**USB floppy drive emulator: product brief**

**Who and why**
- Owners of machine tools, embroidery machines and music keyboards whose 3.5-inch floppy drives are wearing out.
- The unit takes the old drive's place. Disk images of 720 KB sit on a USB stick, and the user picks one by number at the front.

**Must fit**
- Bay: front 101.6 × 25.4 mm, with nothing behind it wider or taller.
- The host's M3 screws: in both sides 24, 84 and 114 mm behind the front face, 5 mm above the underside; or from below, 94 mm apart across, 34 and 104 mm behind the front.
- The old 34-way ribbon, 2.54 mm pitch. Some ribbons are blocked at position 5, a spare ground.
- The old 4-way power plug, 2.5 mm pitch.
- USB-A sticks.

**Targets**
- Overall depth at most 140 mm, buttons and pins included.
- At most 150 g; some keyboards hold the drive by its side screws alone.
- Runs on the host's 5 V line and draws at most 600 mA, stick included.
- At least 500 selectable disks, with the number readable from 1 m.
- Selecting takes at most 3 N of finger force.
- Shows when the host reads or writes.
- Drive-select settings can be changed without opening the case.
- Works at 0 to 55 °C inside the host.

**Loads**
- Plugging: 35 N at the stick, 60 N at the ribbon.
- Stray pushes: 50 N on any small feature of the front, 100 N on the number's face.
- A brief press of 100 N on the top.

**Business**
- 20,000 a year.
- Cost matters a good deal: a cheap product, competing with used drives.
- The maker is a plastics and electronics shop. One set of case tooling must serve every firmware version, and final assembly is by hand with simple tools.

# The design

**What the bay leaves me**

The host fixes the front, the screw positions and both rear plugs. I choose what lies between them. The rearmost side screw is 114 mm back and needs material round it, so the body can't be much shorter than 120 mm. I take 124 mm, with the ribbon pins ending flush with the rear.

The loads are mostly pushes along the depth: the stick and fingers push backward, the ribbon forward. The boards therefore need a firm stop in both directions. Clearance screw holes don't give one: a 3 mm screw in a 3.5 mm hole lets a board shift 0.25 mm each way, more than the gap I want round a lamp.

**Steel or plastic**

A folded steel box is the obvious copy of a real drive. At 124 mm deep its faces, less the openings, come to about 332 cm², so even 0.5 mm sheet weighs 332 × 0.05 × 7.85 = 130 g. The bare boards add about 22 g, which already passes 150 g. I choose two ABS mouldings, a tray with the front panel in one piece and a flat cover, both with 2 mm walls. At 20,000 a year two moulds are reasonable, and no separate front has to be fitted.

Snap hooks could hold the cover, but they would need undercuts and wouldn't clamp the main board. Four screws do both jobs. Each passes through a deep well in the cover and through the board into a tray boss. Of the 10 mm screw, 2.4 mm lies in the well's floor and 1.6 mm in the board. That leaves 6 mm in the boss, two diameters, including a short countersink.

**Arranging the front**

Five hundred disks need three digits; two stop at 100. I buy a three-digit LED display with figures 7.1 mm high, which subtend about 24 minutes of arc at 1 m. The display goes at the left, the USB socket in the middle and two buttons at the right, with a red and a green lamp above them. One button steps the units, the other the tens, and a long press of the tens button the hundreds. Pressing both together for the hundreds would take 3.2 N from one finger, above the 3 N allowed. The switches are bought right-angle types with a force of 1.6 N and a stroke of 0.25 mm.

The socket, switches and lamps have leads that suit a horizontal board. The display's pins point straight back, so it needs an upright board of its own, 35 × 21 mm, joined to the main board by a four-wire plug-in lead. Two shift registers on this board keep the lead to four wires; like all reflowed parts, they aren't in the model yet.

**One long main board**

The data header is 43.2 mm wide and the power header 10 mm. Side by side they span from 29.6 mm left of centre to 29 mm right, so a 62 mm board suffices. A 96 mm board filling the tray would use about 11,000 mm² of FR4 against 6,800. Two short boards, front and rear, would need another cable and another set of supports. I keep one board 114.5 mm long, with a corner cut away for the display board.

Three tray pegs locate it. The two rear pegs fit 2.7 mm holes with 0.1 mm round them and stop the board both ways. The front peg stands in an open slot and holds the board sideways. The rear pegs rise out of ribs that run fore and aft, so only the part inside the board bends. The ribbon's 60 N acts 8 mm left of centre, so the left peg takes 45 N of it. A 50 N push on the outer button lands almost wholly on the right peg, which is worse: 50 N at 0.8 mm is 40 N·mm on a section modulus of 1.53 mm³, or 26 MPa. ABS yields near 40 MPa at room temperature, so it bears a moment's push there. At 55 °C it is weaker, and the peg's root is sharp: that margin has to be worked out from the grade's warm strength, and the pegs thickened if it falls short.

Ledges support the board under the socket and beside it, and the rear ribs continue as bearers to 8.5 mm from its rear edge. Without them it would overhang the rear screws by 26 mm when a plug is pressed down.

I leave pin 5 out of the data header. Blocked and open ribbons then both fit, and 16 ground pins remain.

**Holding the display without screws**

The upright board slides forward between side guides to two stops. A tongue in the tray's floor then snaps up behind it. The tongue is 16 mm long and thins from 2 to 1 mm. Its barb is 0.8 mm high, so it can dip fully without passing the underside. With its mean thickness, the strain is about 1.5 × 1.5 × 0.8 / 16² = 0.7%.

The tongue alone wouldn't take 100 N on the display. Two forks in the cover pinch the board's top edge, and their long rear fingers carry the push. The display sits nearer the left finger, which takes 59 N at 7.1 mm from its root. At 1.2 mm thick and 18 mm deep it sees 419 / 64.8 = 6.5 MPa. At worst nearly all 100 N lands on one finger from the face's lower corner, 12.1 mm from the root: 1,210 / 64.8 = 19 MPa. The board spans 30.2 mm between them and reaches about 90 MPa across its solder holes, which FR4, good for over 300 MPa, bears.

The lamps stand on thin bent leads, so a cover rib sits 0.2 mm behind each. At 50 N its root sees about 17 MPa.

**Screws made for a steel drive**

The tray's sides need draft, and at screw height the body is only about 100.2 mm wide in a 101.6 mm bay. Screws would pull the walls outward. Pads at the six side holes stand 0.7 mm proud and reach the full width, with 15° ramps that ride over the bay's edge. All ten mounting holes are 2.7 mm pilots in which M3 screws form their thread. Brass inserts would mean 200,000 extra pieces to fit each year.

**What the moulds ask**

The tray needs three slides: one for the front openings and one for each side. Ribs are 1.2 mm, 60% of the wall, to limit sink marks. The sprue sits in a 1 mm dimple under the floor, so its clipped stub stays inside 25.4 mm. The cover is a straight pull, gated at its rear edge, which the host hides.

Type and firmware version go on a printed polyester label in a shallow recess, so one mould serves every version. The boards are routed and drilled in panels, reflowed, then given their leaded parts. Sockets, switches, lamps, display, headers and screws are bought.

**Putting it together**

Both boards are soldered and tested. The lead is plugged onto the display board, which slides into the front until the tongue snaps. The main board goes in 6 mm behind its place with its rear end raised, slides forward so that socket, stems and lamps enter the front, then drops over the rear pegs. The lead's other end and the jumper cap follow, then the cover, four screws and the label.

**Check against the brief**

- Bay section: drawn right at the limit, 101.6 × 25.4 mm over the pads. Width and height must come down by the moulding tolerance before the moulds are cut.
- Mounting screws: positions met, 24, 84 and 114 mm back at the sides and 94 × 70 mm below; holding strength in ABS to be tested.
- Ribbon, power plug and stick: met by pitch (2.54 and 2.5 mm), pin positions and mouth size (12.5 × 5.12 mm for a 12 × 4.5 mm plug).
- Depth: met, 126.2 mm from button tips to pin ends, of 140 mm allowed.
- Mass: met, 112 g without the reflowed parts, which add a few grams; the limit is 150 g.
- Current: missed at worst. I estimate 135 mA for the unit; a stick taking the full 500 mA makes it 635 mA. A usual 200 mA stick gives 335 mA. Before release the unit's own share must fall to 600 − 500 = 100 mA, by running the display and lamps at less current; how far they can dim and still be read has to be tested. The model below still lacks this lower current.
- 500 disks: met, 000 to 999. Reading from 1 m: to be tested.
- Finger force: met, 1.6 N on either button against 3 N. The long press for the hundreds needs no more force, only a little more time.
- Read and write lamps: fitted; their behaviour and the 720 KB format are to be tested on hosts.
- Settings: met. The jumpers stand in the cover's open rear notch, but the cap is under 1 mm from the notch's edge and may need tweezers.
- 0 to 55 °C: to be tested. The unit itself makes about 0.7 W (5 V × 135 mA), and its rear is open.
- Plugging loads and stray pushes: the sections worked above hold at room temperature; the pegs at 55 °C, the solder joints and whole assembly are to be tested.
- 100 N on the top: to be tested. I expect little margin if the load stays on, so the cover is no shelf. Its bending between the wells has to be worked out first, and ribs added there if it comes too near yield.
- Cost: not costed; parts, moulds and assembly time have to be priced before release.
- One set of case tooling, and assembly by hand with simple tools: met; a screwdriver is enough.

Some weak spots stay open. The cover seats on both the tray's rim and the main board, so tolerances decide which touches first; they must be added up and the wells' length set to suit. Nothing holds the main board's rear end down, so an upward tug on the ribbon bends it. The cover needs a post over the board just ahead of the notch, which the model doesn't have yet. The front panel is 2.8 to 3.2 mm thick and the cover 2.6 mm round the label, so sink marks need watching there.

design.py (build123d, millimetres) builds the pieces and their assembly, and ends with product, the parts list, where each made piece names the folder of its shop programs. Its other words: bodies: what moves as one, the first standing still; joins: how the copies of a body hold; joints: a tree, each at 0 in the pose drawn; stops: copies that meet at the end of a range; cables: drawn only; order: each copy with the way it comes from, and how far; show: about six seconds of the product at work; stands: false if it is held, hung or bolted down; mounted: what a wall, door or bench holds; part_of: the larger machine; yearly: how many are made in a year; spec: the ratings, loads, sizes and flows of such a product; turn: leaves its place by turning.

FILE: design.py
"""USB floppy drive emulator, 720 KB, for a 3.5-inch drive bay."""
from math import radians, tan

from build123d import *


# Case
WIDTH, HEIGHT, DEPTH = 101.6, 25.4, 124
BODY_W, BEZEL_T, BEZEL_R, EDGE_R, PLAY = 100.8, 2.8, 1.5, 0.3, 0.2
WALL, RIB, CORNER_R, ROOT_R = 2, 1.2, 1, 0.5
DRAFT, RIB_DRAFT = 1, 0.5
RIM_Z = HEIGHT - WALL
NOTCH_W, NOTCH_D = 71, 20
LIP_L, LIP_RETURN, LIP_H = 108, 8, 2
GATE_AT, SPRUE_D, DIMPLE_D, DIMPLE_H, DIMPLE_SLOPE = (0, DEPTH / 2), 4, 14, 1, 2
RECESS, RECESS_D, LABEL_Y = (40, 25), 0.4, 61.5
BACKING, BACKING_T = (46, 31), 0.6
LABEL, LABEL_T = (39, 24.5), 0.1
LABEL_R = 0.5  # a steel rule bends round the corners

# Each screw draws a well of the cover onto the main board, and the board onto a boss
SCREW_X, SCREW_YS, WELL_D = 25, (20.5, 92), 6
SCREWS = [(x, y) for y in SCREW_YS for x in (-SCREW_X, SCREW_X)]
SCREW_D, SCREW_L, SCREW_PITCH, TIP = 3, 10, 1.3, 0.3
HEAD_D, HEAD_H, CROSS, CROSS_D = 5.3, 2, (3, 0.7), 1.5
POST_D, WELL_FLOOR, CLEAR_D, BOSS_D, PILOT_D, PILOT_FLOOR = 9, 2.4, 3.5, 6.2, 2.4, 1.2
GUSSET_L, GUSSET_H, CROSS_RIB_H, COUNTERSINK_D = 18, 6, 3.5, 3.4

# Standard 3.5-inch floppy mounting for M3 screws: 0, 60, 90 at the sides, 94 x 70 below
SIDE_YS, SIDE_Z = [24 + step for step in (0, 60, 90)], 5
BOTTOM_HOLES = [(x, 34 + step) for x in (-47, 47) for step in (0, 70)]
SIDE_HOLES = {side: [Pos(side * WIDTH / 2, y, SIDE_Z) * Rot(Y=side * 90) for y in SIDE_YS] for side in (-1, 1)}
MOUNT_W, MOUNT_L, BOTTOM_DEEP = 6, 5.5, 6.5
M3_PILOT_D = 2.7  # an M3 x 0.5 screw forms its own thread in this hole
PAD_L, PAD_T, PAD_RAMP = 14, 1, 15

# Main board
BOARD_T, BOARD_Z, BOARD_W, BOARD_FRONT, BOARD_REAR = 1.6, 7.8, 62, 3.5, 118
BOARD_STEP = (-10, 15)
BOARD_TOP = BOARD_Z + BOARD_T
PITCH, PIN, PIN_HOLE, LEAD, LEAD_HOLE, TAIL = 2.54, 0.64, 1, 0.5, 0.8, 3.2
PINCH = 0.04  # of a sprung contact on its pin, and of a rib on a board
# A slot in the board's front edge slides onto one peg, and its rear end drops over two more
FRONT_PEG, REAR_PEGS = (10.4, 9), [(x, 100) for x in (-16, 16)]
PEG_D, PEG_H, PEG_TIP, PEG_HOLE, LEDGE_END, BEARER_END = 2.6, 7.6, 0.5, 2.7, 12, 109.5

# USB 2.0 series A receptacle: mouth 12.5 x 5.12, tongue 11.1 x 1.84
USB_MOUTH, USB_TONGUE, USB_TONGUE_Z = (12.5, 5.12), (11.1, 1.84), 0.08
USB_OPENING, USB_FLARE, USB_SEAM, SHEET = (15, 8), 0.6, 0.1, 0.3
AXIS_H = 4  # of socket and buttons, above the board
# Its body, spring fingers and standard pin pattern
USB_Y, USB_NOSE, USB_BACK, USB_DEEP, USB_FOOT_Y, USB_FOOT_L = 14, 12.4, 1, 8.8, -9, 1.5
SPRING_PITCH, SPRING_Y, SPRING, SPRING_SLIT = 5.5, -4.9, (1.4, 5.5), 0.5
USB_PINS = [(x, 0) for x in (-3.5, -1, 1, 3.5)]
USB_LEGS, USB_LEG_HOLE = [(x, -2.71) for x in (-6.57, 6.57)], 2.3

# Buttons, and the lamps above them
BUTTON_X, BUTTON_PITCH, STEM_D, STEM_TIP, STEM_OUT, BUTTON_HOLE = 17.2, 7.7, 3.5, 3.2, 2.2, 4.1
BUTTON_XS = (BUTTON_X, BUTTON_X + BUTTON_PITCH)
SWITCH_Y, SWITCH_NOSE, STEM_IN, STROKE = 6.2, 2.6, 1.5, 0.25
SWITCH_BODY, BRACKET_L, BRACKET_LEG_W = (7, 3.5, 7), 6, 1
SWITCH_PINS, BRACKET_LEG, BRACKET_HOLE = [(-2.25, 0), (2.25, 0)], (3.5, 2.5), 1.3
# The brackets' inner legs stand so close that they share one hole
OUTER_LEGS = [[(side * BRACKET_LEG[0], BRACKET_LEG[1])] for side in (-1, 1)]
INNER_LEGS, INNER_HOLE = [(BUTTON_PITCH / 2, BRACKET_LEG[1])], 2
LED_D, LED_Z, LED_OUT, LED_HOLE = 3, 21, 0.9, 3.4
LED_Y, LED_L, FLANGE_D, FLANGE_T, BACKSTOP_L, BACKSTOP_H = 11, 5.3, 3.8, 1, 6, 5

# Three-digit 0.28-inch display
DISPLAY, DISPLAY_X, DISPLAY_Z, DISPLAY_OUT = (22.5, 10), -32.3, 16.3, 0.3
DIGIT_PITCH, SEGMENT_X, SEGMENT_Y, SEGMENT_W, SLANT = 7.5, 3.8, 3.1, 0.9, 10
WINDOW, POINT_X, MASK_RIM = (23.1, 10.6), 2.7, 0.4
DISPLAY_T, MASK_T, DISPLAY_ROWS = 6, 0.15, 3 * PITCH
# Its board slides between guides up to two stops, and a latch in the floor snaps up behind it
PANEL_W, PANEL_H, PANEL_SHIFT = 35, 21, 2.8
PANEL_X, PANEL_Y = DISPLAY_X + PANEL_SHIFT, DISPLAY_T - DISPLAY_OUT
PANEL_BACK = PANEL_Y + BOARD_T
STOP_XS, STOP_H = [PANEL_X + side * (PANEL_W / 2 - 2 * RIB) for side in (-1, 1)], 17
GUIDE_XS = [PANEL_X + side * (PANEL_W + PLAY + RIB) / 2 for side in (-1, 1)]
LATCH_X, LATCH_W, LATCH_L, LATCH_TIP, LATCH_SLIT = -36, 8, 16, 1, 1
BARB_H, BARB_L, BARB_FACE, BARB_RAMP, PRELOAD = 0.8, 3, 60, 25, 0.2
LATCH_Y = PANEL_BACK - PRELOAD  # the barb's sloping face stays sprung against the board
# Two forks of the cover wedge its top edge, each between a short prong and a long finger
PRONG_L, PRONG_H, PRONG_LEAD = 2.5, 3.5, 1.2
FINGER_L, FINGER_H, FINGER_TIP, FINGER_LEAD = 18, 13, 6, 3

# Standard 34-way floppy bus header, 2 x 17 pins 0.64 square at 2.54, keyed by leaving out pin 5
DATA_X, DATA_WAYS, DATA_KEY, DATA_NOSE, MATING_L = -8, 17, 5, 5.3, 6
HEADER_Y = BOARD_REAR - DATA_NOSE
# Standard floppy power header, 4 pins at 2.5, keyed by its tongue
POWER_X, POWER_PITCH, POWER_NOSE, POWER_AXIS = 24, 2.5, 3, 3
POWER_BODY, POWER_KEY = (10, 2, 5), (7.5, 7, 1)
# Jumpers MO, S1, S0, JB, JC, JA, J5 from the left, with the cap on S1
JUMPER_AT, JUMPER_WAYS, CAP_WAY = (5, 107.4), 7, 1
# Display lead with 2 mm wire-to-board connectors
LEAD_PITCH, LEAD_MAIN, LEAD_PANEL, WIRE_ARCH, WIRE_RUN = 2, (-25, 44), (7, -10), 4, 10
SHROUD, PLUG, PLUG_SEAT, CONTACT_W = (9.9, 4.5, 6), (8.9, 3.5, 6.5), 1.5, 1.4

ON = (Align.CENTER, Align.CENTER, Align.MIN)
UNDER = (Align.CENTER, Align.CENTER, Align.MAX)
BEHIND = (Align.CENTER, Align.MIN, Align.MIN)
BEFORE = (Align.CENTER, Align.MAX, Align.MIN)


def row(count, pitch, y=0):
    return [((k - (count - 1) / 2) * pitch, y) for k in range(count)]


def pairs(count):
    """Two rows of header pins, in the order of their numbers: pin 1 is at the right rear."""
    return [(-x, y) for x, _ in row(count, PITCH) for y in (PITCH / 2, -PITCH / 2)]


LED_PINS, LEAD_PINS, POWER_PINS = row(2, PITCH), row(4, LEAD_PITCH), row(4, POWER_PITCH)
DATA_PINS, JUMPER_PINS = pairs(DATA_WAYS), pairs(JUMPER_WAYS)
DISPLAY_PINS = row(6, PITCH, -DISPLAY_ROWS / 2) + row(6, -PITCH, DISPLAY_ROWS / 2)

# The boards in the case, and the leaded parts on their boards
MAIN = Pos(0, 0, BOARD_Z)
PANEL = Plane((DISPLAY_X, PANEL_Y, DISPLAY_Z), x_dir=(-1, 0, 0), z_dir=(0, 1, 0)).location
AT_USB = Pos(0, USB_Y, BOARD_T)
AT_SWITCHES = [Pos(x, SWITCH_Y, BOARD_T) for x in BUTTON_XS]
AT_LEDS = [Pos(x, LED_Y, BOARD_T) * Rot(Z=180) for x in BUTTON_XS]
AT_DATA, AT_POWER = Pos(DATA_X, HEADER_Y, BOARD_T), Pos(POWER_X, HEADER_Y, BOARD_T)
AT_JUMPERS = Pos(*JUMPER_AT, BOARD_T)
AT_CAP = AT_JUMPERS * Pos(*row(JUMPER_WAYS, PITCH)[CAP_WAY], PITCH)
AT_MAIN_LEAD, AT_PANEL_LEAD = Pos(*LEAD_MAIN, BOARD_T) * Rot(Z=90), Pos(*LEAD_PANEL, BOARD_T)
AT_DISPLAY = Rot(Y=180)
LEAD_ENDS = [MAIN * AT_MAIN_LEAD, PANEL * AT_PANEL_LEAD]


def drafted_pin(diameter, length):
    """A round boss or core that hangs from z = 0 and narrows downward."""
    with BuildPart() as pin:
        Cone(diameter / 2 - length * tan(radians(RIB_DRAFT)), diameter / 2, length, align=UNDER)
    return pin.part


def pilot(diameter, length):
    """The countersunk hole in which a screw forms its thread."""
    with BuildPart() as hole:
        add(drafted_pin(diameter, length))
        Cone(0, COUNTERSINK_D / 2, COUNTERSINK_D / 2, align=UNDER)
    return hole.part


def rib(*corners):
    """A drafted rib that stands on z = 0, from its outline in y and z."""
    with BuildPart() as blade:
        with BuildSketch(Plane.YZ):
            Polygon(corners, align=None)
        extrude(amount=RIB / 2, both=True)
        draft(blade.faces().filter_by(Axis.X), Plane.XY, RIB_DRAFT)
    return blade.part


def bent_pin(reach, height, size):
    """A square lead that rises through the board and turns toward +y."""
    with BuildPart() as pin:
        with Locations((0, 0, -TAIL)):
            Box(size, size, TAIL + height + size / 2, align=ON)
        with Locations((0, 0, height - size / 2)):
            Box(size, reach, size, align=BEHIND)
    return pin.part


def tray_hollow():
    """The room inside the tray, open at the rear for the plugs."""
    with BuildPart() as hollow:
        with BuildSketch(Plane.XY.offset(RIM_Z)):
            with Locations((0, BEZEL_T)):
                RectangleRounded(BODY_W - 2 * WALL, DEPTH - BEZEL_T - WALL, CORNER_R, align=BEHIND[:2])
            with Locations((0, DEPTH)):
                Rectangle(NOTCH_W + 2 * WALL + 4 * PLAY, NOTCH_D)
        extrude(amount=WALL - RIM_Z)
        draft(hollow.faces().sort_by(Axis.Z)[1:-1], Plane.XY.offset(RIM_Z), -DRAFT)
        fillet(hollow.edges().group_by(Axis.Z)[0].filter_by_position(Axis.Y, 0, DEPTH - WALL), ROOT_R)
    return hollow.part


def side_pilots(side):
    """The pilot holes for the bay's screws in the left (-1) or right (1) wall."""
    with BuildPart() as pilots:
        with Locations(SIDE_HOLES[side]):
            add(pilot(M3_PILOT_D, MOUNT_L + WALL))
    return pilots.part


def make_tray():
    with BuildPart() as tray:
        with Locations((0, DEPTH)):
            Box(BODY_W, DEPTH - CORNER_R, RIM_Z, align=BEFORE)
        draft(tray.faces().sort_by(Axis.Z)[1:-1], Plane.XY.offset(RIM_Z), -DRAFT)
        fillet(tray.edges().group_by(Axis.Z)[0], CORNER_R)
        with BuildSketch(Plane.XZ) as bezel:
            Rectangle(WIDTH, HEIGHT, align=BEHIND[:2])
            fillet(bezel.vertices().group_by(Axis.Y)[0], BEZEL_R)
        extrude(amount=-BEZEL_T)
        fillet(tray.edges().group_by(Axis.Y)[0], EDGE_R)
        add(tray_hollow(), mode=Mode.SUBTRACT)
        floor = Plane.XY.offset(WALL)
        # Bosses, ledges under the socket, bearers toward the headers, and the display board's guides
        with BuildSketch(floor):
            with Locations(SCREWS):
                Circle(BOSS_D / 2)
            with Locations([(x, WALL) for x in (0, FRONT_PEG[0], *GUIDE_XS)]):
                Rectangle(RIB, LEDGE_END - WALL, align=BEHIND[:2])
            with Locations([(x, SCREW_YS[1]) for x, _ in REAR_PEGS]):
                Rectangle(RIB, BEARER_END - SCREW_YS[1], align=BEHIND[:2])
        extrude(amount=BOARD_Z - WALL, taper=RIB_DRAFT)
        # Cross ribs, low enough for the socket's pins to pass over
        with BuildSketch(floor):
            with Locations([(0, y) for y in SCREW_YS]):
                Rectangle(2 * SCREW_X, RIB)
        extrude(amount=CROSS_RIB_H, taper=RIB_DRAFT)
        fillet(tray.faces().filter_by(Axis.Z).sort_by(Axis.Z)[1].inner_wires().edges(), ROOT_R)
        # Pegs locate the main board and take the push of the plugs
        with Locations([Pos(x, y, WALL) * Rot(X=180) for x, y in (FRONT_PEG, *REAR_PEGS)]):
            add(drafted_pin(PEG_D, PEG_H))
        chamfer(tray.edges(Select.LAST).group_by(Axis.Z)[-1], PEG_TIP)
        # Stops in front of the display board
        with BuildSketch(floor):
            with Locations([(x, PANEL_Y) for x in STOP_XS]):
                Rectangle(RIB, PANEL_Y - WALL, align=BEFORE[:2])
        extrude(amount=STOP_H, taper=RIB_DRAFT)
        # Its latch thins toward the barb, so that it dips without passing the underside
        with Locations((LATCH_X, LATCH_Y + LATCH_L)):
            Box(LATCH_W + 2 * LATCH_SLIT, LATCH_L + LATCH_SLIT, WALL, align=BEFORE, mode=Mode.SUBTRACT)
        with BuildSketch(Plane.YZ.offset(LATCH_X)), Locations((LATCH_Y, WALL)):
            Polygon((0, LATCH_TIP - WALL), (LATCH_L, -WALL), (LATCH_L, 0), (0, 0), align=None)
            Trapezoid(BARB_L, BARB_H, BARB_FACE, BARB_RAMP, align=Align.MIN)
        extrude(amount=LATCH_W / 2, both=True)
        # The floor is dimpled, so that the clipped sprue stays inside the bay's height
        with Locations((*GATE_AT, WALL)):
            Cone(DIMPLE_D / 2 + ROOT_R, DIMPLE_D / 2 + ROOT_R - DIMPLE_SLOPE, DIMPLE_H, align=ON)
        with Locations(GATE_AT):
            Cone(DIMPLE_D / 2, DIMPLE_D / 2 - DIMPLE_SLOPE, DIMPLE_H, align=ON, mode=Mode.SUBTRACT)
        # The sprue's stub at the longest that is allowed, twice what cutters leave
        with Locations((*GATE_AT, DIMPLE_H)):
            add(drafted_pin(SPRUE_D, DIMPLE_H))
        # Bosses for the bay's screws
        boss_x, boss_h = (BODY_W - WALL - MOUNT_L) / 2, SIDE_Z + MOUNT_W / 2 - WALL
        with BuildSketch(floor):
            with Locations([(side * boss_x, y) for side in (-1, 1) for y in SIDE_YS]):
                Rectangle(MOUNT_L, MOUNT_W)
        extrude(amount=boss_h, taper=DRAFT)
        fillet(tray.edges(Select.LAST).filter_by(Axis.X).group_by(Axis.Z)[-1], WALL)
        with BuildSketch(floor):
            with Locations(BOTTOM_HOLES):
                Circle(MOUNT_W / 2)
        extrude(amount=boss_h, taper=DRAFT)
        # Pads reach the bay's walls, and their ramps ride over its edge
        with BuildSketch(Plane.XY.offset(SIDE_Z)):
            with Locations([Pos(side * WIDTH / 2, y) * Rot(Z=-side * 90) for side in (-1, 1) for y in SIDE_YS]):
                Trapezoid(PAD_L, PAD_T, PAD_RAMP, align=BEFORE[:2])
        extrude(amount=MOUNT_W / 2, both=True)
        # Pilot holes from the sides, from below and from above
        add([side_pilots(-1), side_pilots(1)], mode=Mode.SUBTRACT)
        with Locations([Pos(x, y) * Rot(X=180) for x, y in BOTTOM_HOLES]):
            add(pilot(M3_PILOT_D, BOTTOM_DEEP), mode=Mode.SUBTRACT)
        with Locations([(x, y, BOARD_Z) for x, y in SCREWS]):
            add(pilot(PILOT_D, BOARD_Z - PILOT_FLOOR), mode=Mode.SUBTRACT)
        # Openings in the bezel
        with BuildSketch(Plane.XZ):
            with Locations((DISPLAY_X, DISPLAY_Z)):
                Rectangle(*WINDOW)
            with Locations((0, BOARD_TOP + AXIS_H)):
                RectangleRounded(*USB_OPENING, CORNER_R)
            with Locations([(x, BOARD_TOP + AXIS_H) for x in BUTTON_XS]):
                Circle(BUTTON_HOLE / 2)
            with Locations([(x, LED_Z) for x in BUTTON_XS]):
                Circle(LED_HOLE / 2)
        extrude(amount=-BOARD_FRONT, mode=Mode.SUBTRACT)
        draft(tray.faces(Select.LAST).filter_by_position(Axis.Y, EDGE_R, WALL), Plane.XZ, RIB_DRAFT)
    return tray.part


def make_cover():
    """Lies on its outer face, with the inside up."""
    with BuildPart() as cover:
        with BuildSketch():
            with Locations((0, DEPTH)):
                Rectangle(BODY_W, DEPTH - BEZEL_T - PLAY, align=BEFORE[:2])
                Rectangle(NOTCH_W, NOTCH_D, align=BEFORE[:2], mode=Mode.SUBTRACT)
        extrude(amount=WALL)
        fillet(cover.edges().group_by(Axis.Z)[0], EDGE_R)
        with Locations((0, LABEL_Y)):
            Box(*RECESS, RECESS_D, align=ON, mode=Mode.SUBTRACT)
        inside = Plane.XY.offset(WALL)
        # Walls of the notch
        with BuildSketch(inside):
            with Locations(row(2, NOTCH_W + WALL, DEPTH)):
                Rectangle(WALL, NOTCH_D, align=BEFORE[:2])
        extrude(amount=RIM_Z - WALL - PLAY, taper=RIB_DRAFT)
        # Lips inside the tray's side and rear walls
        lips_w = BODY_W - 2 * WALL - 2 * PLAY
        with BuildSketch(inside), Locations((0, DEPTH - WALL - PLAY - LIP_L)):
            RectangleRounded(lips_w, 2 * LIP_L, RIB + CORNER_R)
            offset(amount=-RIB, mode=Mode.SUBTRACT)
            Rectangle(lips_w - 2 * LIP_RETURN, DEPTH, align=BEHIND[:2], mode=Mode.SUBTRACT)
            Rectangle(BODY_W, DEPTH, align=BEFORE[:2], mode=Mode.SUBTRACT)
        extrude(amount=LIP_H, taper=DRAFT)
        roots = cover.faces().sort_by(SortBy.AREA)[-1].edges().filter_by(Axis.Y).sort_by(SortBy.LENGTH)[2:]
        fillet(roots.sort_by(lambda edge: abs(edge.center().X))[:4], ROOT_R)
        # Forks pinch the display board, and their fingers take a push on it
        heel = FINGER_H - FINGER_LEAD
        with Locations([(-x, PANEL_BACK - PINCH, WALL) for x in STOP_XS]):
            add(rib((0, 0), (FINGER_L, 0), (FINGER_TIP, FINGER_H), (FINGER_LEAD, FINGER_H),
                    (heel * tan(radians(RIB_DRAFT)), heel)))
        bite = PINCH + (RIM_Z - WALL - PANEL_H) * PRONG_LEAD / PRONG_H
        with Locations([(-x, PANEL_Y + bite, WALL) for x in STOP_XS]):
            add(rib((0, 0), (-PRONG_LEAD, PRONG_H), (PLAY - PRONG_L, PRONG_H), (-PRONG_L, 0)))
        # Backstops take a push on a lamp, between its leads
        with BuildSketch(inside):
            with Locations([(-x, LED_L - LED_OUT + PLAY) for x in BUTTON_XS]):
                Rectangle(RIB, BACKSTOP_L, align=BEHIND[:2])
        extrude(amount=BACKSTOP_H, taper=RIB_DRAFT)
        chamfer(cover.edges(Select.LAST).group_by(Axis.Z)[-1].group_by(Axis.Y)[0], RIB)
        # Backing that makes up the wall behind the recess
        with Locations((0, LABEL_Y, WALL)):
            Box(*BACKING, BACKING_T, align=ON)
        # Gussets, fore and aft of each well
        with BuildSketch(inside):
            with Locations(SCREWS):
                Rectangle(RIB, GUSSET_L)
        extrude(amount=GUSSET_H, taper=RIB_DRAFT)
        # Screw wells
        post_h = HEIGHT - BOARD_TOP
        with Locations([Pos(x, y) * Rot(X=180) for x, y in SCREWS]):
            add(drafted_pin(POST_D, post_h))
            fillet(cover.edges(Select.LAST).filter_by(GeomType.CIRCLE).group_by(Axis.Z)[0], ROOT_R)
            add(drafted_pin(WELL_D, post_h - WELL_FLOOR), mode=Mode.SUBTRACT)
            Hole(CLEAR_D / 2)
    return cover.part


def make_label():
    with BuildPart() as label:
        with BuildSketch():
            RectangleRounded(*LABEL, LABEL_R)
        extrude(amount=LABEL_T)
    return label.part


def make_main_board():
    with BuildPart() as board:
        with BuildSketch() as outline:
            with Locations((0, BOARD_FRONT)):
                Rectangle(BOARD_W, BOARD_REAR - BOARD_FRONT, align=BEHIND[:2])
            with Locations(BOARD_STEP):
                Rectangle(BOARD_W, BOARD_W, align=Align.MAX, mode=Mode.SUBTRACT)
            with Locations((FRONT_PEG[0], FRONT_PEG[1] + (PEG_HOLE + PLAY) / 2)):
                Rectangle(PEG_HOLE, LEDGE_END, align=BEFORE[:2], mode=Mode.SUBTRACT)
            fillet(outline.vertices(), CORNER_R)
        extrude(amount=BOARD_T)
        for places, pins, drill in [
            (Pos(), SCREWS, CLEAR_D), (Pos(), REAR_PEGS, PEG_HOLE), (AT_SWITCHES[0], INNER_LEGS, INNER_HOLE),
            *[(at, legs, BRACKET_HOLE) for at, legs in zip(AT_SWITCHES, OUTER_LEGS)],
            (AT_USB, USB_PINS, PIN_HOLE), (AT_USB, USB_LEGS, USB_LEG_HOLE),
            (AT_SWITCHES, SWITCH_PINS, PIN_HOLE), (AT_LEDS, LED_PINS, LEAD_HOLE),
            (AT_DATA, DATA_PINS, PIN_HOLE), (AT_POWER, POWER_PINS, PIN_HOLE),
            (AT_JUMPERS, JUMPER_PINS, PIN_HOLE), (AT_MAIN_LEAD, LEAD_PINS, LEAD_HOLE),
        ]:
            with Locations(places), Locations(pins):
                Hole(drill / 2)
    return board.part

def make_display_board():
    """Its origin lies behind the middle of the display, which sits on the underside."""
    with BuildPart() as board:
        with BuildSketch():
            with Locations((-PANEL_SHIFT, WALL - DISPLAY_Z)):
                RectangleRounded(PANEL_W, PANEL_H, CORNER_R, align=BEHIND[:2])
        extrude(amount=BOARD_T)
        for place, pins in [(AT_DISPLAY, DISPLAY_PINS), (AT_PANEL_LEAD, LEAD_PINS)]:
            with Locations(place), Locations(pins):
                Hole(LEAD_HOLE / 2)
    return board.part


def digit():
    """Seven slanted, pointed segments and a decimal point."""
    lean, half = tan(radians(SLANT)), SEGMENT_W / 2
    bars = [(Vector(0, y), Vector(1, 0), SEGMENT_X) for y in (-SEGMENT_Y, 0, SEGMENT_Y)]
    bars += [(at.position, Vector(0, 1), SEGMENT_Y) for at in GridLocations(SEGMENT_X, SEGMENT_Y, 2, 2).local_locations]
    with BuildSketch() as sketch:
        for centre, along, length in bars:
            tip, across = along * (length - PLAY) / 2, along.rotate(Axis.Z, 90) * half
            heel = tip - along * half
            corners = [centre + p * end for end in (1, -1) for p in (heel - across, tip, heel + across)]
            Polygon([(p.X + p.Y * lean, p.Y) for p in corners], align=None)
        with Locations((POINT_X, -SEGMENT_Y)):
            Circle(half)
    return sketch.sketch


def make_display_mask():
    """The opaque face of the potted display, through which the segments shine."""
    segments = digit()
    with BuildPart() as mask:
        with BuildSketch(Plane.XY.offset(DISPLAY_T)):
            Rectangle(DISPLAY[0] - 2 * MASK_RIM, DISPLAY[1] - 2 * MASK_RIM)
            with Locations(row(3, DIGIT_PITCH)):
                add(segments, mode=Mode.SUBTRACT)
        extrude(amount=-MASK_T)
    return mask.part


def make_display():
    with BuildPart() as display:
        Box(*DISPLAY, DISPLAY_T, align=ON)
        add(make_display_mask(), mode=Mode.SUBTRACT)
        with Locations(DISPLAY_PINS):
            Cylinder(LEAD / 2, TAIL, align=UNDER)
    return display.part


def make_usb_shell():
    mouth = Plane((0, -USB_NOSE, AXIS_H), x_dir=(1, 0, 0), z_dir=(0, -1, 0))
    width, height = USB_MOUTH
    with BuildPart() as shell:
        with BuildSketch(mouth):
            RectangleRounded(width + 2 * SHEET, height + 2 * SHEET, 2 * SHEET)
            Rectangle(width, height, mode=Mode.SUBTRACT)
        extrude(amount=-USB_NOSE - USB_BACK)
        # Four flared lips lead the plug in
        for turn, span, length in [(0, width, height), (90, height, width), (180, width, height), (270, height, width)]:
            with BuildSketch(mouth.location * Rot(Z=turn) * Pos(span / 2, 0) * Rot(X=90)):
                Polygon((0, 0), (SHEET, 0), (SHEET + USB_FLARE, USB_FLARE), (USB_FLARE, USB_FLARE), align=None)
            extrude(amount=length / 2 - USB_FLARE, both=True)
        # Spring fingers, lanced from roof and floor and drawn flat
        with BuildSketch():
            with Locations(row(2, SPRING_PITCH, SPRING_Y)):
                Rectangle(SPRING[0] + 2 * SPRING_SLIT, SPRING[1] + SPRING_SLIT, align=BEFORE[:2])
                Rectangle(*SPRING, align=BEFORE[:2], mode=Mode.SUBTRACT)
        extrude(amount=2 * AXIS_H, mode=Mode.SUBTRACT)
        # The folded strip closes in a seam along the floor
        Box(USB_SEAM, 2 * (USB_NOSE + USB_BACK), AXIS_H, align=ON, mode=Mode.SUBTRACT)
        # Front feet and the legs' shoulders stand on the board
        with Locations(row(2, width + SHEET, USB_FOOT_Y)):
            Box(SHEET, USB_FOOT_L, AXIS_H, align=ON)
        with Locations(USB_LEGS):
            Box(SHEET, USB_LEG_HOLE + 1, AXIS_H, align=ON)
            Box(SHEET, USB_LEG_HOLE - PLAY, TAIL, align=UNDER)
    return shell.part


def make_usb_insert():
    """Insulator and contacts are drawn as one"""
    length = USB_BACK + USB_NOSE - USB_DEEP
    with BuildPart() as insert:
        with BuildSketch(Plane.XZ.offset(-USB_BACK)):
            with Locations((0, AXIS_H)):
                Rectangle(*USB_MOUTH)
        extrude(amount=length)
        with Locations((0, 0, AXIS_H + USB_TONGUE_Z)):
            Box(USB_TONGUE[0], USB_NOSE - SHEET, USB_TONGUE[1], align=BEFORE)
        # The foot wraps round the shell's rear edge and carries the pins
        with Locations((0, USB_BACK)):
            Box(USB_TONGUE[0], LEAD, AXIS_H, align=BEHIND)
            Box(USB_TONGUE[0], length, AXIS_H - USB_MOUTH[1] / 2 - SHEET, align=BEFORE)
        with Locations(USB_PINS):
            Box(PIN, SHEET, TAIL, align=UNDER)
    return insert.part


def make_switch():
    """A 6 x 6 tactile switch in its right-angle bracket"""
    leg_x, leg_y = BRACKET_LEG
    with BuildPart() as switch:
        with Locations((0, -SWITCH_NOSE)):
            Box(*SWITCH_BODY, align=BEHIND)
        with Locations(row(2, 2 * leg_x, -SWITCH_NOSE)):
            Box(SHEET, BRACKET_L, SWITCH_BODY[2], align=BEHIND)
        with Locations(row(2, 2 * leg_x, leg_y)):
            Box(SHEET, BRACKET_LEG_W, TAIL, align=UNDER)
        with Locations(SWITCH_PINS):
            Box(PIN, SHEET, TAIL, align=UNDER)
        with Locations(Pos(0, -SWITCH_NOSE, AXIS_H) * Rot(X=90)):
            Hole((STEM_D + PLAY) / 2, STEM_IN + STROKE)
    return switch.part


def make_button():
    with BuildPart() as button:
        with Locations(Pos(0, STEM_IN - SWITCH_NOSE, AXIS_H) * Rot(X=90)):
            Cone(STEM_D / 2, STEM_TIP / 2, STEM_IN + SWITCH_Y - SWITCH_NOSE + STEM_OUT, align=ON)
        fillet(button.edges().sort_by(Axis.Y)[0], EDGE_R)
    return button.part


def make_led():
    height, reach = LED_Z - BOARD_TOP, LED_Y + LED_OUT - LED_L
    with BuildPart() as led:
        with Locations(Pos(0, reach, height) * Rot(X=-90)):
            Cylinder(FLANGE_D / 2, FLANGE_T, align=ON)
            Cylinder(LED_D / 2, LED_L - LED_D / 2, align=ON)
            with Locations((0, 0, LED_L - LED_D / 2)):
                Sphere(LED_D / 2)
        with Locations(LED_PINS):
            add(bent_pin(reach, height, LEAD))
    return led.part


def make_data_header():
    with BuildPart() as header:
        with Locations((0, DATA_NOSE)):
            Box(DATA_WAYS * PITCH, PITCH, 2 * PITCH, align=BEFORE)
        for y in (-PITCH / 2, PITCH / 2):
            with Locations([pin for number, pin in enumerate(DATA_PINS, 1) if pin[1] == y and number != DATA_KEY]):
                add(bent_pin(DATA_NOSE + MATING_L - y, PITCH - y, PIN))
    return header.part


def make_power_header():
    with BuildPart() as header:
        with Locations((0, POWER_NOSE)):
            Box(*POWER_BODY, align=BEFORE)
            Box(*POWER_KEY, align=BEHIND)
        with Locations(POWER_PINS):
            add(bent_pin(POWER_NOSE + MATING_L, POWER_AXIS, PIN))
    return header.part


def make_jumper_header():
    with BuildPart() as header:
        Box(JUMPER_WAYS * PITCH, 2 * PITCH, PITCH, align=ON)
        with Locations((0, 0, -TAIL)), Locations(JUMPER_PINS):
            Box(PIN, PIN, TAIL + PITCH + MATING_L, align=ON)
    return header.part


def make_jumper_cap():
    with BuildPart() as cap:
        with BuildSketch():
            RectangleRounded(PITCH, 2 * PITCH, EDGE_R)
            with Locations(pairs(1)):
                Rectangle(PIN - PINCH, PIN - PINCH, mode=Mode.SUBTRACT)
        extrude(amount=MATING_L)
    return cap.part


def make_lead_pin():
    with BuildPart() as pin, Locations((0, 0, -TAIL)):
        Box(LEAD, LEAD, TAIL + SHROUD[2] - LEAD, align=ON)
    return pin.part


def make_lead_header():
    with BuildPart() as header:
        Box(*SHROUD, align=ON)
        with Locations((0, 0, PLUG_SEAT)):
            Box(*PLUG, align=ON, mode=Mode.SUBTRACT)
        with Locations(LEAD_PINS):
            add(make_lead_pin(), mode=Mode.SUBTRACT)
    return header.part


def make_lead_contact():
    with BuildPart() as contact, Locations((0, 0, PLUG_SEAT)):
        Box(CONTACT_W, CONTACT_W, PLUG[2], align=ON)
        Box(LEAD - PINCH, LEAD - PINCH, SHROUD[2] - PLUG_SEAT, align=ON, mode=Mode.SUBTRACT)
    return contact.part


def make_lead_plug():
    with BuildPart() as plug, Locations((0, 0, PLUG_SEAT)):
        Box(*PLUG, align=ON)
        with Locations(LEAD_PINS):
            Box(CONTACT_W, CONTACT_W, PLUG[2], align=ON, mode=Mode.SUBTRACT)
    return plug.part


def make_screw():
    with BuildPart() as screw:
        Cylinder(HEAD_D / 2, HEAD_H, align=ON)
        fillet(screw.edges().sort_by(Axis.Z)[-1], HEAD_H / 2)
        Cylinder(SCREW_D / 2, SCREW_L, align=UNDER)
        chamfer(screw.edges().sort_by(Axis.Z)[0], TIP)
        with BuildSketch(Plane.XY.offset(HEAD_H)):
            for turn in (0, 90):
                Rectangle(*CROSS, rotation=turn)
        extrude(amount=-CROSS_D, mode=Mode.SUBTRACT)
    return screw.part


def wire(pin, colour):
    """One core of the display lead, arched from plug to plug through the free room at the left."""
    start, end = [(at * Pos(*pin, PLUG_SEAT + PLUG[2])).position for at in LEAD_ENDS]
    return {"d": 1.1, "finish": f"{colour} plastic", "through": [
        ["frame", start, [0, 0, 1]],
        ["frame", start + (-WIRE_ARCH, 0, WIRE_ARCH), [-1, 0, 0]],
        ["frame", [end.X, start.Y - WIRE_RUN, BOARD_TOP + AXIS_H], [0, -1, -0.7]],
        ["frame", end, [0, -1, 0]]]}


if __name__ == "__main__":
    assembly = Compound(children=[
        Pos() * make_tray(),  # Tray-1
        Pos(0, 0, HEIGHT) * Rot(Y=180) * make_cover(),  # Cover-1
        Pos(0, LABEL_Y, HEIGHT - RECESS_D) * make_label(),  # Label-1
        *[Pos(x, y, BOARD_TOP + WELL_FLOOR) * make_screw() for x, y in SCREWS],  # Screw
        MAIN * make_main_board(),  # Main board-1
        MAIN * AT_USB * make_usb_shell(),  # USB shell-1
        MAIN * AT_USB * make_usb_insert(),  # USB insert-1
        *[MAIN * at * make_switch() for at in AT_SWITCHES],  # Switch
        *[MAIN * at * make_button() for at in AT_SWITCHES],  # Button
        MAIN * AT_LEDS[0] * make_led(),  # Red LED-1
        MAIN * AT_LEDS[1] * make_led(),  # Green LED-1
        MAIN * AT_DATA * make_data_header(),  # Data header-1
        MAIN * AT_POWER * make_power_header(),  # Power header-1
        MAIN * AT_JUMPERS * make_jumper_header(),  # Jumper header-1
        MAIN * AT_CAP * make_jumper_cap(),  # Jumper cap-1
        PANEL * make_display_board(),  # Display board-1
        PANEL * AT_DISPLAY * make_display(),  # Display-1
        PANEL * AT_DISPLAY * make_display_mask(),  # Display mask-1
        *[at * make_lead_header() for at in LEAD_ENDS],  # Lead header
        *[at * Pos(*pin) * make_lead_pin() for at in LEAD_ENDS for pin in LEAD_PINS],  # Lead pin
        *[at * make_lead_plug() for at in LEAD_ENDS],  # Lead plug
        *[at * Pos(*pin) * make_lead_contact() for at in LEAD_ENDS for pin in LEAD_PINS],  # Lead contact
    ])


def unit(name, *parts):
    """The parts of one bought unit, each as (piece, finish, grams)."""
    return {piece: {"bought": name, "finish": finish, "grams": grams} for piece, finish, grams in parts}


UP, REAR, FRONT = [0, 0, 1], [0, 1, 0], [0, -1, 0]
# What is soldered to the main board, each with the rest of its unit
ON_MAIN = [["USB shell-1", "USB insert-1"], ["Switch-1", "Button-1"], ["Switch-2", "Button-2"],
           ["Data header-1"], ["Power header-1"], ["Jumper header-1"], ["Red LED-1"], ["Green LED-1"]]
# The display lead's ways: four on the main board, then four on the display board
PINS, CONTACTS = ([f"Lead {part}-{k + 1}" for k in range(8)] for part in ("pin", "contact"))

product = {
    "name": "USB floppy drive emulator",
    "yearly": 20000,
    "pieces": {
        "Tray": {"folder": "tray", "material": "ABS", "finish": "black plastic"},
        "Cover": {"folder": "cover", "material": "ABS", "finish": "black plastic"},
        "Label": {"folder": "label", "material": "PET", "finish": "white plastic"},
        "Main board": {"folder": "main_board", "material": "FR4", "finish": "green plastic"},
        "Display board": {"folder": "display_board", "material": "FR4", "finish": "green plastic"},
        "Screw": {"bought": f"thread-forming screw for plastics {SCREW_D} x {SCREW_L}, pan head, cross recess, blunt",
                  "finish": "blackened steel", "grams": 0.7, "threads": [
                      {"male": True, "d": SCREW_D, "pitch": -SCREW_PITCH, "from": [0, 0, 0], "to": [0, 0, -SCREW_L]}]},
        **unit("USB-A receptacle, right-angle, through-hole",
               ("USB shell", "nickel", 1.3), ("USB insert", "white plastic", 0.7)),
        **unit("tactile switch 6 x 6, right-angle, 1.6 N, 12 V 50 mA",
               ("Switch", "zinc steel", 0.4), ("Button", "black plastic", 0.1)),
        **unit("LED lamp, red, 3 mm, 2 V 20 mA, formed leads", ("Red LED", "#7a1a1e plastic", 0.2)),
        **unit("LED lamp, green, 3 mm, 2.1 V 20 mA, formed leads", ("Green LED", "#24522c plastic", 0.2)),
        # These four have metal contacts in a plastic body, drawn as one
        **unit("pin header 2 x 17, 2.54 mm, right-angle, without pin 5", ("Data header", "black plastic", 2.8)),
        **unit("floppy power header, 4 pins, 2.5 mm, 2 A", ("Power header", "white plastic", 0.4)),
        **unit("pin header 2 x 7, 2.54 mm", ("Jumper header", "black plastic", 0.9)),
        **unit("jumper cap, 2.54 mm", ("Jumper cap", "black plastic", 0.1)),
        **unit("LED display, 3 digits, 0.28 inch, red, common cathode",
               ("Display", "#c9c9b8 plastic", 1.9), ("Display mask", "black plastic", 0.1)),
        **unit("wire-to-board header, 4 pins, 2 mm",
               ("Lead header", "white plastic", 0.2), ("Lead pin", "brass", 0.02)),
        **unit("crimped plug of the display lead, 4 ways, 2 mm",
               ("Lead plug", "white plastic", 0.2), ("Lead contact", "brass", 0.05)),
    },
    "bodies": {"frame": ["Tray-1"], "tens button": ["Button-1"], "units button": ["Button-2"]},
    "joins": [
        *[[copies[0], "Main board-1", "solder"] for copies in ON_MAIN],
        *[[copy, "Main board-1", "solder"] for copy in ("USB insert-1", *PINS[:4])],
        *[[copy, "Display board-1", "solder"] for copy in ("Display-1", *PINS[4:])],
        # Sprung contacts grip their pins and pull off by hand
        *[[contact, pin, "press"] for contact, pin in zip(CONTACTS, PINS)],
        ["Jumper cap-1", "Jumper header-1", "press"],
        ["Display board-1", "Tray-1", "snap"],
        ["Display mask-1", "Display-1", "glue"],  # comes bonded from the display's maker
        ["Label-1", "Cover-1", "glue"],  # self-adhesive; adhesive and liner are not drawn
    ],
    # The dome inside each switch returns its button
    "joints": [{"name": name, "type": "slide", "on": "frame", "moves": f"{name} button",
                "at": [x, 0, BOARD_TOP + AXIS_H], "axis": REAR, "range": [0, STROKE]}
               for name, x in zip(("tens", "units"), BUTTON_XS)],
    "stops": [{"joint": "tens", "at": STROKE, "between": ["Button-1", "Switch-1"]},
              {"joint": "units", "at": STROKE, "between": ["Button-2", "Switch-2"]}],
    "cables": [wire(pin, colour) for pin, colour in zip(LEAD_PINS, ("red", "white", "yellow", "black"))],
    "order": [
        {"group": "display", "steps": [
            {"put": ["Display board-1"]},
            {"put": ["Lead header-2", *PINS[4:]], "from": REAR, "travel": 10},
            {"put": ["Display-1", "Display mask-1"], "from": FRONT, "travel": 10},
            {"put": ["Lead plug-2", *CONTACTS[4:]], "from": REAR, "travel": 10}]},
        {"group": "main", "steps": [
            {"put": ["Main board-1"]},
            {"put": ["Lead header-1", *PINS[:4]], "from": UP, "travel": 15},
            *[{"put": copies, "from": UP, "travel": 15} for copies in ON_MAIN]]},
        {"put": ["Tray-1"]},
        {"put": ["@display"], "path": [[0, 5, 0], [0, 0, 30]]},
        # The main board slides in on the ledges with its rear end raised, then drops over the rear pegs
        {"put": ["@main"], "turn": {"at": [0, BOARD_FRONT, BOARD_Z], "axis": [1, 0, 0], "angle": 1.2},
         "path": [[0, 6, 0], [0, 0, 30]]},
        {"put": ["Lead plug-1", *CONTACTS[:4]], "from": UP, "travel": 20},
        {"put": ["Jumper cap-1"], "from": UP, "travel": 20},
        {"put": ["Cover-1"], "from": UP, "travel": 30},
        {"put": [f"Screw-{k + 1}" for k in range(len(SCREWS))], "from": UP, "travel": 30},
        {"put": ["Label-1"], "from": UP, "travel": 10},
    ],
    "show": [
        {"light": True, "seconds": 1.5},
        *[{"move": {name: to}, "seconds": 0.4} for name in ("units", "units", "tens") for to in (STROKE, 0)],
        # A long press of the tens button steps the hundreds
        *[{"move": {"tens": to}, "seconds": 0.5} for to in (STROKE, STROKE, 0)],
        {"light": True, "seconds": 1},
    ],
    "stands": False, "mounted": ["Tray-1"], "part_of": "machine with a 3.5-inch floppy bay",
    "spec": {
        "size": [WIDTH, DEPTH + STEM_OUT, HEIGHT], "grams": 112,
        "volts": 5, "watts": 3.2,  # with a stick that draws the full 500 mA of USB 2.0
        "mates": [["Tray-1", "holes 94x70"]],
        "work": [{"drive": name, "by": "finger", "out": name, "travel": STROKE, "newtons": 1.6}
                 for name in ("tens", "units")],
        "loads": [{"on": "USB shell-1", "newtons": 35, "way": REAR},
                  {"on": "Data header-1", "newtons": 60, "way": FRONT},
                  {"on": "Display-1", "newtons": 100, "way": REAR},
                  *[{"on": copy, "newtons": 50, "way": REAR} for copy in ("Red LED-1", "Switch-2")],
                  {"on": "Cover-1", "newtons": 100, "way": [0, 0, -1], "at": [0, LABEL_Y, HEIGHT - RECESS_D]}],
    },
}
